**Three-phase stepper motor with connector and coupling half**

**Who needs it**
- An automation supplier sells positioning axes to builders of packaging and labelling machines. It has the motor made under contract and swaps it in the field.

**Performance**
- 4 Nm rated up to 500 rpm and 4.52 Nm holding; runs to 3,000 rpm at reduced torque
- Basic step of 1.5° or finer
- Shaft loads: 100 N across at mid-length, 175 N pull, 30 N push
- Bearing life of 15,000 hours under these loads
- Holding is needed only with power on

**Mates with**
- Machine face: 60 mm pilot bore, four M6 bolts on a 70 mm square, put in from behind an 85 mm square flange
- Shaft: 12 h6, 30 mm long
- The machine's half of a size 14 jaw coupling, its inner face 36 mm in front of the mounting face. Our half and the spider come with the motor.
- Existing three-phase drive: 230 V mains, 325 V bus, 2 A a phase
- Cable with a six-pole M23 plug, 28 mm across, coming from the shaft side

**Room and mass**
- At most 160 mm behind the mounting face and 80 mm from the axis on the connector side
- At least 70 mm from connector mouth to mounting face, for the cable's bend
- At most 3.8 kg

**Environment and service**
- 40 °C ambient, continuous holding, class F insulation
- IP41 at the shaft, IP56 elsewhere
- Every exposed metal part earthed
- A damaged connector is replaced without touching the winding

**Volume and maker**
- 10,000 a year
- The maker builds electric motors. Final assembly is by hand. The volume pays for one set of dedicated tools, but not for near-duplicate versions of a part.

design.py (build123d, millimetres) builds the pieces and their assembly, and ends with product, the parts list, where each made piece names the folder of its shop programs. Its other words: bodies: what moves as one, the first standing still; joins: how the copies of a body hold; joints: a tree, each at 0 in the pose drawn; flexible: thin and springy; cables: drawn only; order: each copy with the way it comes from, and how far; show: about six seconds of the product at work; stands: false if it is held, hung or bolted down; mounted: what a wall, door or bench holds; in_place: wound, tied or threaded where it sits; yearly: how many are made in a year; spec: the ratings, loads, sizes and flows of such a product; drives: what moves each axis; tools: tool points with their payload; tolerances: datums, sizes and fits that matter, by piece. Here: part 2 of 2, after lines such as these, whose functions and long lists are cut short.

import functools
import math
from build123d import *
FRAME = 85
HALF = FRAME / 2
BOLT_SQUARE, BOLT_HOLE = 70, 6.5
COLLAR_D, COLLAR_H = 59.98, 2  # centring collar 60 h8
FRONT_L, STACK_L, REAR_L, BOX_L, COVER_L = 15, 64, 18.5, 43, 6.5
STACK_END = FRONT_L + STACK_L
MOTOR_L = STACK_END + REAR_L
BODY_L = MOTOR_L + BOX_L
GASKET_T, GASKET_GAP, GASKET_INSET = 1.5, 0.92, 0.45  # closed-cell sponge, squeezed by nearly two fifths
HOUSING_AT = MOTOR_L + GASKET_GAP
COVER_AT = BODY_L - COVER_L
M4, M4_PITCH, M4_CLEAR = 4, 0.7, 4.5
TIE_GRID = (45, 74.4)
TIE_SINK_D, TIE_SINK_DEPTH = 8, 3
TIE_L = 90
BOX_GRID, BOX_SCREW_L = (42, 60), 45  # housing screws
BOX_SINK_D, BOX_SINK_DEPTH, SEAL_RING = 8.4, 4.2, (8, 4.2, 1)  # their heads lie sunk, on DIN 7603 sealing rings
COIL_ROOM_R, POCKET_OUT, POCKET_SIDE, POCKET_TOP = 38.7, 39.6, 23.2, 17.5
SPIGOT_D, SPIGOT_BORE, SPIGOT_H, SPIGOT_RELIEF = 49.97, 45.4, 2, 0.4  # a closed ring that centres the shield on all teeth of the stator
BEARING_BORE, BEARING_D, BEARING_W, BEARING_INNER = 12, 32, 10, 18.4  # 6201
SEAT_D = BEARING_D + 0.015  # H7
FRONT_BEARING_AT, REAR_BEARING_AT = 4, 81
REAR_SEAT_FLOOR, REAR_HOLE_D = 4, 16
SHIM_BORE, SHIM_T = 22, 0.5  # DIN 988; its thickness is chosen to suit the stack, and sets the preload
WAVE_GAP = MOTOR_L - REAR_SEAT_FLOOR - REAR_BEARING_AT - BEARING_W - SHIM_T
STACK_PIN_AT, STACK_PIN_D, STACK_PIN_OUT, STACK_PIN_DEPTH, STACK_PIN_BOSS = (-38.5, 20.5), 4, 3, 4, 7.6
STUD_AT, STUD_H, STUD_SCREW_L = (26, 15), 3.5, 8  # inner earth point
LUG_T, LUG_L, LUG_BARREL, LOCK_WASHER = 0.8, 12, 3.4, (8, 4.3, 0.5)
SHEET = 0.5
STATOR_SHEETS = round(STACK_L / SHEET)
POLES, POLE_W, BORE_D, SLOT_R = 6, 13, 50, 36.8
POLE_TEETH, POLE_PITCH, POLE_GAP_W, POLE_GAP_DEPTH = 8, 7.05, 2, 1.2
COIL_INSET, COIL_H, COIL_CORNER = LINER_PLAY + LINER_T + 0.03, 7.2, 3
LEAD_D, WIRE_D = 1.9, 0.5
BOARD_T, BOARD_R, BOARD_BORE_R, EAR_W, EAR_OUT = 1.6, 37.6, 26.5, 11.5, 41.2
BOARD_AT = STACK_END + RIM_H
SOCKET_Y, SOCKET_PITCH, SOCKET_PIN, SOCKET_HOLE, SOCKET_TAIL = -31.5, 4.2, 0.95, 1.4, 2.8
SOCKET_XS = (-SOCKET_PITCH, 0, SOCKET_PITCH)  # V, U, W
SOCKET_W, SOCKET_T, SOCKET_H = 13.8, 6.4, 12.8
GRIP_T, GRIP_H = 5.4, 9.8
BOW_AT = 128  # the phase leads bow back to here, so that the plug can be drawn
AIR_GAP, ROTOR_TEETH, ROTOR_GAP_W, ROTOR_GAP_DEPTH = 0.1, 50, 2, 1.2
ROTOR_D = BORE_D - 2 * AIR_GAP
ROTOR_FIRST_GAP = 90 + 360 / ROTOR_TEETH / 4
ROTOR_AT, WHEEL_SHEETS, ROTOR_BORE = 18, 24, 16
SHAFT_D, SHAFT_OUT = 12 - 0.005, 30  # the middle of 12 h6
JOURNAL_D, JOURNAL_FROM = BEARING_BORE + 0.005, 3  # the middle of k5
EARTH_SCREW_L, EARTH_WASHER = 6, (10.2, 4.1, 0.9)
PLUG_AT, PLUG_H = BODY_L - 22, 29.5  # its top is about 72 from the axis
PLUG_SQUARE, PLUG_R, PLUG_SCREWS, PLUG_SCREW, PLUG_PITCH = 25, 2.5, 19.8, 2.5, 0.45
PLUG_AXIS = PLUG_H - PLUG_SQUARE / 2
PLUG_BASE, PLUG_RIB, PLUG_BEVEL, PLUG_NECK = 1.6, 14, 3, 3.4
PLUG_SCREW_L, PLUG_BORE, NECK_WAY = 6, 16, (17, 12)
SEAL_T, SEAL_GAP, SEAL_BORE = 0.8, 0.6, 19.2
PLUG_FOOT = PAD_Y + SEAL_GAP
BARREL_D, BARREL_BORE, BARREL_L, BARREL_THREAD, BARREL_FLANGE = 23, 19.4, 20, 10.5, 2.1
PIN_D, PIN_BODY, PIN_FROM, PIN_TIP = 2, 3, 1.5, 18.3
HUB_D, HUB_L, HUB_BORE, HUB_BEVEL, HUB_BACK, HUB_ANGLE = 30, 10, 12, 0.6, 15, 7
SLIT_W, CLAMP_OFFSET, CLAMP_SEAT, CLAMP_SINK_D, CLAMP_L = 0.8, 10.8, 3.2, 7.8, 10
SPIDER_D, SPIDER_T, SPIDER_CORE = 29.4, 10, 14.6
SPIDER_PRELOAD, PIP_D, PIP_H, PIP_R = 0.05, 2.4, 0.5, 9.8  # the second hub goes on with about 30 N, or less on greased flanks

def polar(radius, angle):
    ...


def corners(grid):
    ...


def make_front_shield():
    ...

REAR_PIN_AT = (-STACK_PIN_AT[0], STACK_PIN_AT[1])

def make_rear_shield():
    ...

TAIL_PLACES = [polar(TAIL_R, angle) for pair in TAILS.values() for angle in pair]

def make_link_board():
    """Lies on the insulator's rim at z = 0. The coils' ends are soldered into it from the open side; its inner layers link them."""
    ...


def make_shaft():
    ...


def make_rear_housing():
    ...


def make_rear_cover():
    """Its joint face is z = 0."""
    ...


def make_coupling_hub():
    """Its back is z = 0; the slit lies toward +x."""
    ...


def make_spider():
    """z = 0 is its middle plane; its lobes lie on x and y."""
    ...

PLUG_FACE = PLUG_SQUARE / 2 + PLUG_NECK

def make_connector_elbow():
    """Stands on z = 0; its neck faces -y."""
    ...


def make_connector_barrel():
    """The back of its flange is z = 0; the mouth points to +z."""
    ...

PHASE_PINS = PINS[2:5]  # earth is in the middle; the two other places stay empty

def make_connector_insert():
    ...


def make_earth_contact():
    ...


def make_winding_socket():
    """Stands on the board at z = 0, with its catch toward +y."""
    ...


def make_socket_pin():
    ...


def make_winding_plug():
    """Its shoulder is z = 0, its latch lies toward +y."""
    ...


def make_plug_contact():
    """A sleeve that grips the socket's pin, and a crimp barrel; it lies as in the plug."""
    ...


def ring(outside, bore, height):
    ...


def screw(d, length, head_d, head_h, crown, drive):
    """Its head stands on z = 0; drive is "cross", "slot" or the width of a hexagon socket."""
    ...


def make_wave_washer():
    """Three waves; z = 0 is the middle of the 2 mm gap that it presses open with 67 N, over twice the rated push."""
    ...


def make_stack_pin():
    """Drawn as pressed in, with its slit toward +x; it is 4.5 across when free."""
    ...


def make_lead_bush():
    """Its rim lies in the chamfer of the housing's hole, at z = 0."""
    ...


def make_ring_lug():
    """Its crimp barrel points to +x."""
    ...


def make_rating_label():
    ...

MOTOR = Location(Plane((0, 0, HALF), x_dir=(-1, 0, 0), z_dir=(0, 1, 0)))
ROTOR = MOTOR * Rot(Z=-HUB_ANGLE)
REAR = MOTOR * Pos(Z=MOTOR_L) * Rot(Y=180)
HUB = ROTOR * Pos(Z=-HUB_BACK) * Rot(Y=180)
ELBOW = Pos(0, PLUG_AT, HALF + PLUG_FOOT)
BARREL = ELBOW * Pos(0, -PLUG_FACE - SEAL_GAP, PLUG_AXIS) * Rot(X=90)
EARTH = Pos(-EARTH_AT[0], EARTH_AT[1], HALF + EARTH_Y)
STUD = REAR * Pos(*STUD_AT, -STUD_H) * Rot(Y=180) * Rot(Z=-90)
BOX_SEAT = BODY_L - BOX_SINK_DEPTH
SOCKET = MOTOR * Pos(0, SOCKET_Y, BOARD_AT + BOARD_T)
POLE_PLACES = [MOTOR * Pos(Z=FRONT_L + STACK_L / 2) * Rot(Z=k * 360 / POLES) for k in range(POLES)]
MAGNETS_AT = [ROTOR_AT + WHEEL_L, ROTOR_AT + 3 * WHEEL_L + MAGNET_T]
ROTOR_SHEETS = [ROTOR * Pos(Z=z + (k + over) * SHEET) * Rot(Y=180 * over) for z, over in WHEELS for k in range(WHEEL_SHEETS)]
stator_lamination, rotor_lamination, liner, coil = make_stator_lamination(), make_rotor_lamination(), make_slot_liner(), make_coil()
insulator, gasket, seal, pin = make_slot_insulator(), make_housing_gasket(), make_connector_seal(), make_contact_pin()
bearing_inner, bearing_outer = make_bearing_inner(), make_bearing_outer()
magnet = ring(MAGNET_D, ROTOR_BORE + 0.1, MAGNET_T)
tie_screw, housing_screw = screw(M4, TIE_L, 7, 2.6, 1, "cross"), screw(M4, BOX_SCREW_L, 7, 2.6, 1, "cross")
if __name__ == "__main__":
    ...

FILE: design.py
    plug_screw, sealing_ring = screw(PLUG_SCREW, PLUG_SCREW_L, 4.5, 1.8, 0.8, "cross"), ring(*SEAL_RING)
    earth_screw, earth_washer = screw(M4, EARTH_SCREW_L, 8, 2.4, 1.2, "slot"), ring(*EARTH_WASHER)
    stud_screw, stud_washer = screw(M4, STUD_SCREW_L, 8, 3.1, 1.6, "cross"), ring(*LOCK_WASHER)
    squeeze, seal_squeeze = (GASKET_T - GASKET_GAP) / 2, (SEAL_T - SEAL_GAP) / 2
    assembly = Compound(children=[
        MOTOR * make_front_shield(),  # Front shield-1
        *[MOTOR * Pos(Z=FRONT_L + k * SHEET) * stator_lamination for k in range(STATOR_SHEETS)],  # Stator lamination
        MOTOR * Pos(*STACK_PIN_AT, FRONT_L - STACK_PIN_OUT) * make_stack_pin(),  # Stack pin-1
        *[place * liner for place in POLE_PLACES],  # Slot liner
        MOTOR * Pos(Z=FRONT_L) * Rot(X=180) * insulator,  # Slot insulator-1
        MOTOR * Pos(Z=STACK_END) * insulator,  # Slot insulator-2
        *[place * coil for place in POLE_PLACES],  # Coil
        MOTOR * Pos(Z=BOARD_AT) * make_link_board(),  # Link board-1
        SOCKET * make_winding_socket(),  # Winding socket-1
        *[SOCKET * Pos(X=x) * make_socket_pin() for x in SOCKET_XS],  # Socket pin
        SOCKET * Pos(Z=SOCKET_H) * make_winding_plug(),  # Winding plug-1
        *[SOCKET * Pos(x, 0, SOCKET_H) * make_plug_contact() for x in SOCKET_XS],  # Plug contact
        REAR * make_rear_shield(),  # Rear shield-1
        *[MOTOR * Pos(x, y, TIE_SINK_DEPTH) * Rot(X=180) * tie_screw for x, y in corners(TIE_GRID)],  # Tie screw
        ROTOR * make_shaft(),  # Shaft-1
        *[place * rotor_lamination for place in ROTOR_SHEETS],  # Rotor lamination
        *[ROTOR * Pos(Z=z) * magnet for z in MAGNETS_AT],  # Magnet
        *[MOTOR * Pos(Z=z) * bearing_inner for z in (FRONT_BEARING_AT, REAR_BEARING_AT)],  # Bearing inner ring
        *[MOTOR * Pos(Z=z) * bearing_outer for z in (FRONT_BEARING_AT, REAR_BEARING_AT)],  # Bearing outer ring
        MOTOR * Pos(Z=REAR_BEARING_AT + BEARING_W) * ring(BEARING_D - 0.2, SHIM_BORE, SHIM_T),  # Shim-1
        REAR * Pos(Z=REAR_SEAT_FLOOR + WAVE_GAP / 2) * make_wave_washer(),  # Wave washer-1
        STUD * make_ring_lug(),  # Ring lug-1
        STUD * Pos(Z=LUG_T) * stud_washer,  # Lug washer-1
        STUD * Pos(Z=LUG_T + LOCK_WASHER[2]) * stud_screw,  # Lug screw-1
        *[MOTOR * Pos(Z=z - squeeze) * gasket for z in (MOTOR_L, COVER_AT - GASKET_GAP)],  # Housing gasket
        MOTOR * Pos(Z=HOUSING_AT) * make_rear_housing(),  # Rear housing-1
        MOTOR * Pos(Z=COVER_AT) * make_rear_cover(),  # Rear cover-1
        *[MOTOR * Pos(x, y, BOX_SEAT) * sealing_ring for x, y in corners(BOX_GRID)],  # Sealing ring
        *[MOTOR * Pos(x, y, BOX_SEAT + SEAL_RING[2]) * housing_screw for x, y in corners(BOX_GRID)],  # Housing screw
        MOTOR * Pos(Z=BODY_L) * make_rating_label(),  # Rating label-1
        EARTH * earth_washer,  # Earth washer-1
        EARTH * Pos(Z=EARTH_WASHER[2]) * earth_screw,  # Earth screw-1
        *[place * Pos(Z=-SEAL_GAP - seal_squeeze) * seal for place in (ELBOW, BARREL)],  # Connector seal
        ELBOW * Pos(Z=-SEAL_GAP) * make_lead_bush(),  # Lead bush-1
        ELBOW * make_connector_elbow(),  # Connector elbow-1
        *[ELBOW * Pos(x, y, PLUG_BASE) * plug_screw for x, y in corners((PLUG_SCREWS, PLUG_SCREWS))],  # Base screw
        BARREL * make_connector_barrel(),  # Connector barrel-1
        BARREL * make_connector_insert(),  # Connector insert-1
        *[BARREL * Pos(x, y) * pin for x, y in PHASE_PINS],  # Contact pin
        BARREL * make_earth_contact(),  # Earth contact-1
        *[BARREL * Pos(x, y, BARREL_FLANGE) * plug_screw for x, y in corners((PLUG_SCREWS, PLUG_SCREWS))],  # Barrel screw
        HUB * make_coupling_hub(),  # Coupling hub-1
        HUB * Pos(CLAMP_OFFSET, CLAMP_SEAT, HUB_L / 2) * Rot(X=-90) * screw(M4, CLAMP_L, 7, 4, 0.4, 3),  # Clamp screw-1
        HUB * Pos(Z=HUB_L + PIP_H + SPIDER_T / 2) * Rot(Z=45) * make_spider(),  # Spider-1
    ])


# ---------------------------------------------------------------- product


def copies(name, count):
    return [f"{name}-{k + 1}" for k in range(count)]


def one_by_one(names, way, travel):
    return [{"put": [name], "from": way, "travel": travel} for name in names]


def bought_screw(name, d, pitch, length, finish="zinc steel"):
    return {"bought": name, "material": "steel", "finish": finish, "threads": [{"male": True, "d": d, "pitch": pitch, "from": [0, 0, 0], "to": [0, 0, -length]}]}


def fit(diameter, z, size, angle=45, **more):
    """A round face about the piece's axis, with its band: a class, or [under, over] the size as drawn."""
    return {"at": [*polar(diameter / 2, angle), z], "size": size, **more}


def shield_fits(joint, pin_at, *more):
    """A shield is gauged from its joint face, its bearing seat of 32 H7 and the stack pin's hole; its spigot runs true to the seat."""
    seat = fit(SEAT_D, joint - BEARING_W / 2, [-0.015, 0.01])
    return {"datums": [[0, (POCKET_OUT + HALF) / 2, joint], seat["at"], [*pin_at, joint - STACK_PIN_DEPTH / 2]],
            "features": [seat, fit(SPIGOT_D, joint + SPIGOT_H / 4, "js7", position=0.025), *more]}


def waypoint(place, point, heading):
    """A point of a cable on the frame, given in the coordinates of a place."""
    at = (place * Pos(*point)).position
    return ["frame", list(at), list((place * Pos(*Vector(point) + Vector(heading))).position - at)]


def phase_lead(x, pin, riser, colour):
    """From the winding plug in a bow through the housing, up the elbow at depth riser and into a contact."""
    bend, height, start = 3.5 * LEAD_D, PLUG_FOOT + PLUG_AXIS + pin[1], BOARD_AT + BOARD_T + SOCKET_H + GRIP_H - 3
    across, crimp = min(-pin[0], NECK_WAY[1] / 2 - LEAD_D / 2 - 0.1), PLUG_AT - PLUG_FACE - SEAL_GAP - PIN_FROM
    points = [((x, SOCKET_Y, start), (0, 0, 1)), ((x, SOCKET_Y, BOW_AT - 2 * bend), (0, 0, 1)), ((x, SOCKET_Y + 2 * bend, BOW_AT), (0, 1, 0)),
              ((across, 0, BOW_AT), (0, 1, 0)), ((across, -SOCKET_Y, riser), (0, 1, 0)), ((across, height - bend, riser), (0, 1, 0)),
              ((across, height, riser - bend), (0, 0, -1)), ((across, height, crimp + 4), (0, 0, -1)), ((-pin[0], height, crimp - 2), (0, 0, -1))]
    return {"d": LEAD_D, "finish": f"{colour} plastic", "through": [waypoint(MOTOR, *point) for point in points]}


def earth_lead():
    """From the ring lug round a service loop into the elbow and on to the middle contact."""
    bend, height = 4 * LEAD_D, PLUG_FOOT + PLUG_AXIS
    x, y, z = -STUD_AT[0], STUD_AT[1] - LUG_L - 1, MOTOR_L + STUD_H + LUG_BARREL / 2
    loop = math.hypot(x, PLUG_AT - z) / 2
    points = [((x, y + 4, z), (0, -1, 0)), ((x, y, z), (0, -1, 0)), ((x / 2, y - loop, (z + PLUG_AT) / 2), (-x / loop / 2, 0, (PLUG_AT - z) / loop / 2)),
              ((0, y, PLUG_AT), (0, 1, 0)), ((0, height - bend, PLUG_AT), (0, 1, 0)), ((0, height, PLUG_AT - bend), (0, 0, -1)),
              ((0, height, PLUG_AT - PLUG_FACE - SEAL_GAP - PIN_FROM - 2), (0, 0, -1))]
    return {"d": LEAD_D, "finish": "#7fae1b plastic", "through": [waypoint(MOTOR, *point) for point in points]}


def coil_end(place):
    """One end of a coil's wire, straight up from its end turns through the link board."""
    levels = (STACK_END + COIL_H - COIL_CORNER / 2, BOARD_AT + BOARD_T + 0.3)
    return {"d": WIRE_D, "finish": "copper", "through": [waypoint(MOTOR, (*place, z), (0, 0, 1)) for z in levels]}


STATOR_STACK, ROTOR_STACK = copies("Stator lamination", STATOR_SHEETS), copies("Rotor lamination", len(ROTOR_SHEETS))
WHEEL_PACKS = [ROTOR_STACK[k:k + WHEEL_SHEETS] for k in range(0, len(ROTOR_STACK), WHEEL_SHEETS)]
ROTOR_PACK = [*WHEEL_PACKS[0], "Magnet-1", *WHEEL_PACKS[1], *WHEEL_PACKS[2], "Magnet-2", *WHEEL_PACKS[3]]
CONTACTS = [*copies("Contact pin", len(PHASE_PINS)), "Earth contact-1"]
SOCKET_PINS, PLUG_CONTACTS = copies("Socket pin", len(SOCKET_XS)), copies("Plug contact", len(SOCKET_XS))
FRONT, BACK, ABOVE = [0, -1, 0], [0, 1, 0], [0, 0, 1]
SHAFT_TIP = [0, -SHAFT_OUT, HALF]
BLACK = "#1c2126 paint"
CONNECTOR = "M23 angled power receptacle, 6 poles, 630 V 20 A"
WINDING_CONNECTOR = "wire-to-board connector, 3 poles, 4.2 mm pitch, 600 V 9 A"
COUPLING = "backlash-free jaw coupling, size 14, 12.5 Nm"
BEARING = "deep groove ball bearing 6201-2Z/C3, 12 x 32 x 10, with polyurea grease for 150 C"

product = {
    "name": "Three-phase stepper motor 85 mm, 4 Nm, with connector and coupling hub",
    "yearly": 10000,
    "pieces": {
        "Front shield": {"folder": "front_shield", "material": "aluminium A380", "finish": "aluminium", "inside": BLACK},
        "Stator lamination": {"folder": "stator_lamination", "material": "electrical steel M400-50A", "finish": "#23272c paint", "inside": "steel"},
        "Slot insulator": {"folder": "slot_insulator", "material": "PPS-GF40", "finish": "#e4dcc6 plastic"},  # bears class F, 155 C, and doesn't burn
        "Link board": {"folder": "link_board", "material": "FR4", "finish": "green plastic"},
        "Rear shield": {"folder": "rear_shield", "material": "aluminium A380", "finish": BLACK, "inside": "aluminium"},
        "Shaft": {"folder": "shaft", "material": "stainless steel 303", "finish": "stainless steel"},
        "Rotor lamination": {"folder": "rotor_lamination", "material": "electrical steel M400-50A", "finish": "steel"},
        "Rear housing": {"folder": "rear_housing", "material": "aluminium A380", "finish": BLACK},
        "Rear cover": {"folder": "rear_cover", "material": "aluminium A380", "finish": BLACK},
        "Housing gasket": {"folder": "housing_gasket", "material": "foam", "finish": "dark grey rubber"},  # closed-cell silicone sponge, for 200 C
        # Only the strip is bought; the inserting machine cuts and creases it
        "Slot liner": {"bought": "aramid insulating paper 0.25 mm, class H, strip 70.4 wide", "material": "aramid paper", "finish": "#efe6c4 plastic", "grams": 0.8},
        # Only the wire is bought; the maker winds each coil on its pole and varnishes it
        "Coil": {"bought": "solderable enamelled copper wire 0.5 mm, grade 2, class H, 90 turns, 1.45 ohm, 2 A", "material": "copper", "finish": "copper", "grams": 29},
        "Winding socket": {"bought": f"keyed board header of a {WINDING_CONNECTOR}", "material": "PPS-GF40", "finish": "white plastic", "grams": 1.2},
        "Socket pin": {"bought": f"solder pin of a {WINDING_CONNECTOR}", "material": "brass", "finish": "tin", "grams": 0.1},
        "Winding plug": {"bought": f"latching plug of a {WINDING_CONNECTOR}", "material": "PA6 V0", "finish": "white plastic", "grams": 1.2},
        "Plug contact": {"bought": f"crimp contact of a {WINDING_CONNECTOR}", "material": "phosphor bronze", "finish": "tin", "grams": 0.2},
        "Stack pin": {"bought": "slotted spring pin ISO 8752 4 x 70", "material": "spring steel", "finish": "steel", "grams": 4.3},
        "Magnet": {"bought": "NdFeB ring magnet 46 x 16.1 x 4, N38SH, axially oriented, delivered unmagnetised", "material": "NdFeB", "finish": "nickel", "grams": 44},
        # Clearance C3 is left free when the pressed-in stainless shaft is hot
        "Bearing inner ring": {"bought": BEARING, "material": "steel", "finish": "steel", "grams": 10},
        "Bearing outer ring": {"bought": BEARING, "material": "steel", "finish": "steel", "grams": 27},
        "Shim": {"bought": "shim ring DIN 988 22 x 32 x 0.5", "material": "spring steel", "finish": "steel", "grams": 1.6},
        "Wave washer": {"bought": "wave spring for a 30 mm bore, free 3.3 mm, 67 N at 2 mm", "material": "spring steel", "finish": "blackened steel",
                        "grams": 1, "flexible": True},
        "Tie screw": bought_screw("motor tie screw M4x90, 8.8, head as ISO 7048, with locking patch", M4, M4_PITCH, TIE_L),
        "Housing screw": bought_screw("cross-recessed cheese head screw ISO 7048 M4x45, 8.8, with locking patch", M4, M4_PITCH, BOX_SCREW_L),
        "Sealing ring": {"bought": "sealing ring DIN 7603 A 4 x 8 x 1", "material": "aluminium", "finish": "aluminium", "grams": 0.1},
        "Ring lug": {"bought": "crimp ring terminal DIN 46234 M4, 0.5 to 1 mm2", "material": "copper", "finish": "tin", "grams": 0.6},
        "Lug washer": {"bought": "serrated lock washer DIN 6798 A4.3", "material": "spring steel", "finish": "zinc steel", "grams": 0.2},
        "Lug screw": {"bought": "ISO7045 M4x8"},
        "Earth washer": {"bought": "contact washer NF E 25-511 M4, 4.1 x 10.2 x 0.9", "material": "steel", "finish": "zinc steel", "grams": 0.4},
        "Earth screw": bought_screw("slotted pan head screw ISO 1580 M4x6", M4, M4_PITCH, EARTH_SCREW_L),
        "Rating label": {"bought": "self-adhesive polyester label 44 x 28", "material": "PET", "finish": "light grey plastic", "grams": 0.2},
        "Lead bush": {"bought": "nylon insulating bush for an 18 mm hole", "material": "PA6 V0", "finish": "black plastic", "grams": 0.2},
        "Connector elbow": {"bought": f"elbow of an {CONNECTOR}", "material": "zinc", "finish": "nickel", "grams": 66,
                            "threads": [{"male": False, "d": PLUG_SCREW, "pitch": PLUG_PITCH, "from": [x, -PLUG_FACE - SEAL_GAP, PLUG_AXIS + z],
                                         "to": [x, PLUG_NECK - PLUG_FACE, PLUG_AXIS + z]}
                                        for x, z in corners((PLUG_SCREWS, PLUG_SCREWS))]},
        "Connector barrel": {"bought": f"flanged barrel M23 x 1 of an {CONNECTOR}", "material": "brass", "finish": "nickel", "grams": 20},  # its thread takes the cable's plug
        "Connector insert": {"bought": f"insert of an {CONNECTOR}", "material": "PA6-GF30 V0", "finish": "black plastic", "grams": 4},
        "Contact pin": {"bought": "crimp pin contact 2 mm, 20 A", "material": "brass", "finish": "gold", "grams": 0.6},
        "Earth contact": {"bought": "leading crimp pin contact 2 mm for protective earth, 20 A", "material": "brass", "finish": "gold", "grams": 0.6},
        "Connector seal": {"bought": "flat seal 25 x 25 for an M23 flange", "material": "rubber FKM", "finish": "black rubber", "grams": 0.3},
        "Base screw": bought_screw("cross-recessed cheese head screw ISO 7048 M2.5x6, with locking patch", PLUG_SCREW, PLUG_PITCH, PLUG_SCREW_L),
        "Barrel screw": bought_screw("cross-recessed cheese head screw ISO 7048 M2.5x6, with locking patch", PLUG_SCREW, PLUG_PITCH, PLUG_SCREW_L),
        # Hub and spider come from the maker of the machine's half, so that the two halves fit
        "Coupling hub": {"bought": f"clamping hub, bore 12 H7, of a {COUPLING}", "material": "aluminium", "finish": "aluminium", "grams": 18,
                         "threads": [{"male": False, "d": M4, "pitch": M4_PITCH, "from": [CLAMP_OFFSET, -SLIT_W / 2, HUB_L / 2], "to": [CLAMP_OFFSET, -CLAMP_L, HUB_L / 2]}]},
        "Spider": {"bought": f"spider, 98 Shore A, bored through for a 12 mm shaft, of a {COUPLING}", "material": "TPU", "finish": "#a8281f plastic", "grams": 4},
        "Clamp screw": {"bought": "ISO4762 M4x10", "finish": "zinc steel"},  # 12.9 with thread locker; 3.6 Nm on it holds 14 Nm on the shaft
    },
    # These faces keep the air gap between 0.05 and 0.15 all round, and hold collar, shaft end and journals to 60 h8, 12 h6 and 12 k5
    "tolerances": {
        "Front shield": shield_fits(FRONT_L, STACK_PIN_AT, fit(COLLAR_D, -COLLAR_H / 2, [-0.026, 0.02])),
        "Rear shield": shield_fits(REAR_L, REAR_PIN_AT),
        "Stator lamination": {"features": [fit(BORE_D, SHEET / 2, "JS6", angle=POLE_PITCH / 2)]},
        "Rotor lamination": {"features": [fit(ROTOR_D, SHEET / 2, "js6", angle=ROTOR_FIRST_GAP + 180 / ROTOR_TEETH)]},
        "Shaft": {"features": [fit(SHAFT_D, -SHAFT_OUT / 2, [-0.006, 0.005]),
                               *[fit(JOURNAL_D, z + BEARING_W / 2, "js5") for z in (FRONT_BEARING_AT, REAR_BEARING_AT)]]},
    },
    "bodies": {
        "frame": ["Front shield-1"],
        "rotor": ["Shaft-1", *ROTOR_PACK, *copies("Bearing inner ring", 2), "Coupling hub-1", "Clamp screw-1", "Spider-1"],
    },
    "joins": [
        # The stator stack and each rotor wheel are bonded by the baked varnish on their sheets; wheels and magnets then by epoxy, cured at 80 C
        *[[a, b, "glue"] for a, b in zip(STATOR_STACK, STATOR_STACK[1:])],
        *[[a, b, "glue"] for a, b in zip(ROTOR_PACK, ROTOR_PACK[1:])],
        *[["Stack pin-1", name, "press"] for name in ("Front shield-1", *STATOR_STACK, "Rear shield-1")],
        [ROTOR_STACK[0], "Shaft-1", "glue"],
        [ROTOR_STACK[-1], "Shaft-1", "glue"],
        *[[ring_name, "Shaft-1", "press"] for ring_name in copies("Bearing inner ring", 2)],
        *[[name, end, "tie"] for name in copies("Coil", POLES) for end in copies("Slot insulator", 2)],
        *[[name, STATOR_STACK[STATOR_SHEETS // 2], "glue"] for name in copies("Slot liner", POLES)],
        ["Slot insulator-1", STATOR_STACK[0], "glue"],
        ["Slot insulator-2", STATOR_STACK[-1], "glue"],
        ["Link board-1", "Slot insulator-2", "snap"],
        *[[name, "Link board-1", "solder"] for name in SOCKET_PINS],
        *[[name, "Winding socket-1", "press"] for name in SOCKET_PINS],
        *[[name, "Winding plug-1", "press"] for name in PLUG_CONTACTS],  # they latch in it by lances
        *[[sleeve, pin_name, "press"] for sleeve, pin_name in zip(PLUG_CONTACTS, SOCKET_PINS)],
        ["Winding plug-1", "Winding socket-1", "snap"],
        *[[name, "Connector insert-1", "press"] for name in CONTACTS],  # they latch in it by clips
        ["Rating label-1", "Rear cover-1", "glue"],
        ["Coupling hub-1", "Shaft-1", "clamp"],
        ["Spider-1", "Coupling hub-1", "press"],
    ],
    "joints": [{"name": "shaft", "type": "hinge", "on": "frame", "moves": "rotor", "at": [0, 0, HALF], "axis": FRONT}],
    # 5.8 ohm and 66 mH between terminals. With the iron's saturation, 2 A holds 6.2 Nm; without losses it pulls 4.6 at 550 rpm, 2.2 at 1200 and 0.9 at 3000.
    # At 2 A in still air of 40 C the winding (10 A/mm2) reaches about 125 C, and on a machine's flange at 550 rpm about 130 C; class F bears 155 C.
    "drives": [{"joint": "shaft", "by": [STATOR_STACK[STATOR_SHEETS // 2], ROTOR_STACK[2 * WHEEL_SHEETS]], "rated": 4, "peak": 4.52, "speed": 3000 * 6, "brake": False}],
    "tools": [{"on": "Shaft-1", "at": SHAFT_TIP, "payload_kg": 10}],  # 100 N across the shaft
    # Supply: an outside three-phase stepper drive on 230 V AC, bus 325 V DC, 2 A a phase; it has the fuse and stops the motor. No brake, encoder or electronics.
    # Phases U, V and W: three contacts, 0.75 mm2 leads, the winding plug and its socket; on the link board the phase's first coil, the opposite coil and the star point.
    # Both coils of a phase turn the same magnetic pole to the rotor.
    # Earth: the middle contact, a 0.75 mm2 lead, the ring lug on the rear shield; from there the stack pin to every sheet and the front shield,
    # and bare pads under the screws' force to housing, cover, elbow and barrel.
    "cables": [
        phase_lead(SOCKET_XS[0], PHASE_PINS[2], PLUG_AT - 2.5, "black"),
        phase_lead(SOCKET_XS[1], PHASE_PINS[1], PLUG_AT - 2.5, "brown"),
        phase_lead(SOCKET_XS[2], PHASE_PINS[0], PLUG_AT + 2, "blue"),
        earth_lead(),
        *[coil_end(place) for place in TAIL_PLACES],
    ],
    "order": [
        {"group": "header", "steps": [{"put": ["Winding socket-1"]}, {"put": SOCKET_PINS, "from": FRONT, "travel": 12}]},  # comes as one
        {"group": "board", "steps": [{"put": ["Link board-1"]}, {"put": ["@header"], "from": BACK, "travel": 8}]},
        # The coils' ends are soldered once the board is on; then the stator is tested and varnished, with socket, joint faces and the pin's ends masked.
        # Its bore is honed to size only after the varnish has cured, and washed: the spigots and the air gap have no room for a film
        {"group": "stator", "steps": [
            {"put": STATOR_STACK[:1]},
            *one_by_one(STATOR_STACK[1:], BACK, 3),
            {"put": ["Stack pin-1"], "from": BACK, "travel": 72},
            {"put": copies("Slot liner", POLES), "from": BACK, "travel": 72},
            {"put": ["Slot insulator-1"], "from": FRONT, "travel": 10},
            {"put": ["Slot insulator-2"], "from": BACK, "travel": 10},
            *[{"put": [name], "in_place": "wound"} for name in copies("Coil", POLES)],
            {"put": ["@board"], "from": BACK, "travel": 10},
        ]},
        # Each wheel is stacked and baked on its own, away from the magnets
        *[{"group": f"wheel {k}", "steps": [{"put": pack[:1]}, *one_by_one(pack[1:], BACK, 3)]} for k, pack in enumerate(WHEEL_PACKS, 1)],
        # The rings are not yet magnetised while the rotor is bonded, ground, washed and balanced
        {"group": "rotor", "steps": [
            {"put": ["Shaft-1"]},
            *one_by_one(["@wheel 1", "Magnet-1", "@wheel 2", "@wheel 3", "Magnet-2", "@wheel 4"], BACK, 80),
            # One pulse in two opposed coils, close round the bare rotor, magnetises both rings at once: north, south, south, north
            {"put": ["Bearing inner ring-1", "Bearing outer ring-1"], "from": FRONT, "travel": 50},
            {"put": ["Bearing inner ring-2", "Bearing outer ring-2"], "from": BACK, "travel": 15},
        ]},
        # The four leads come crimped at both ends. On the bench their contacts are led through elbow and seal, and only then pushed into the insert
        {"group": "insert", "steps": [{"put": ["Connector insert-1"]}, {"put": CONTACTS, "from": BACK, "travel": 22}]},
        {"group": "plug", "steps": [{"put": ["Winding plug-1"]}, {"put": PLUG_CONTACTS, "from": BACK, "travel": 22}]},
        {"group": "barrel", "steps": [{"put": ["Connector barrel-1"]}, {"put": ["@insert"], "from": BACK, "travel": 22}]},
        {"group": "connector", "steps": [
            {"put": ["Connector elbow-1"]},
            *one_by_one(["Connector seal-2", "@barrel"], FRONT, 10),
            {"put": copies("Barrel screw", 4), "from": FRONT, "travel": 30},
        ]},
        # The winding plug and the ring lug drop through the lead bush as the connector goes on
        {"group": "housing", "steps": [
            {"put": ["Rear housing-1"]},
            *one_by_one(["Lead bush-1", "Connector seal-1", "@connector"], ABOVE, 10),
            {"put": copies("Base screw", 4), "from": ABOVE, "travel": 40},
        ]},
        # The spider is pressed in on the bench, which spares the bearings
        {"group": "coupling", "steps": [{"put": ["Coupling hub-1"]}, {"put": ["Spider-1"], "from": FRONT, "travel": 15}]},
        {"put": ["Rear shield-1"]},
        *one_by_one(["Wave washer-1", "Shim-1", "@stator"], FRONT, 25),
        # Centres hold the rotor off the bore against its magnets' pull until both shields are home:
        # the lower one passes the rear shield's middle hole, and the front shield waits on the upper one
        {"put": ["@rotor"], "from": FRONT, "travel": 100},
        {"put": ["Front shield-1"], "from": FRONT, "travel": 50},
        {"put": copies("Tie screw", 4), "from": FRONT, "travel": 100},
        *one_by_one(["Housing gasket-1", "@housing"], BACK, 15),
        *one_by_one(["@plug", "Ring lug-1", "Lug washer-1", "Lug screw-1"], BACK, 50),
        *one_by_one(["Housing gasket-2", "Rear cover-1"], BACK, 10),
        {"put": copies("Sealing ring", 4), "from": BACK, "travel": 10},
        {"put": copies("Housing screw", 4), "from": BACK, "travel": 55},
        {"put": ["Rating label-1"], "from": BACK, "travel": 5},
        *one_by_one(["Earth washer-1", "Earth screw-1"], ABOVE, 35),
        {"put": ["@coupling"], "from": FRONT, "travel": 20},
        {"put": ["Clamp screw-1"], "from": [-math.sin(math.radians(HUB_ANGLE)), 0, math.cos(math.radians(HUB_ANGLE))], "travel": 25},
    ],
    "show": [
        {"move": {"shaft": 90}, "seconds": 0.8},
        {"move": {"shaft": 180}, "seconds": 0.8},
        {"move": {"shaft": 900}, "seconds": 2.2, "steady": True},
        {"move": {"shaft": 0}, "seconds": 2.4},
    ],
    "stands": False,
    "mounted": ["Front shield-1"],
    "spec": {
        "grams": 3200 + 25,
        "size": [FRAME, None, HALF + 72],
        "mates": [["Front shield-1", f"holes {BOLT_SQUARE}"]],
        "volts": 230,
        "ip": 41,  # at the shaft; the body is IP56, with liquid sealant between the shields and the stack
        "loads": [{"on": "Shaft-1", "newtons": 100, "way": [0, 0, -1], "at": [0, -SHAFT_OUT / 2, HALF]},
                  {"on": "Shaft-1", "newtons": 175, "way": FRONT, "at": SHAFT_TIP},
                  {"on": "Shaft-1", "newtons": 30, "way": BACK, "at": SHAFT_TIP},
                  {"joint": "shaft", "newton_metres": 4.52}],
    },
}
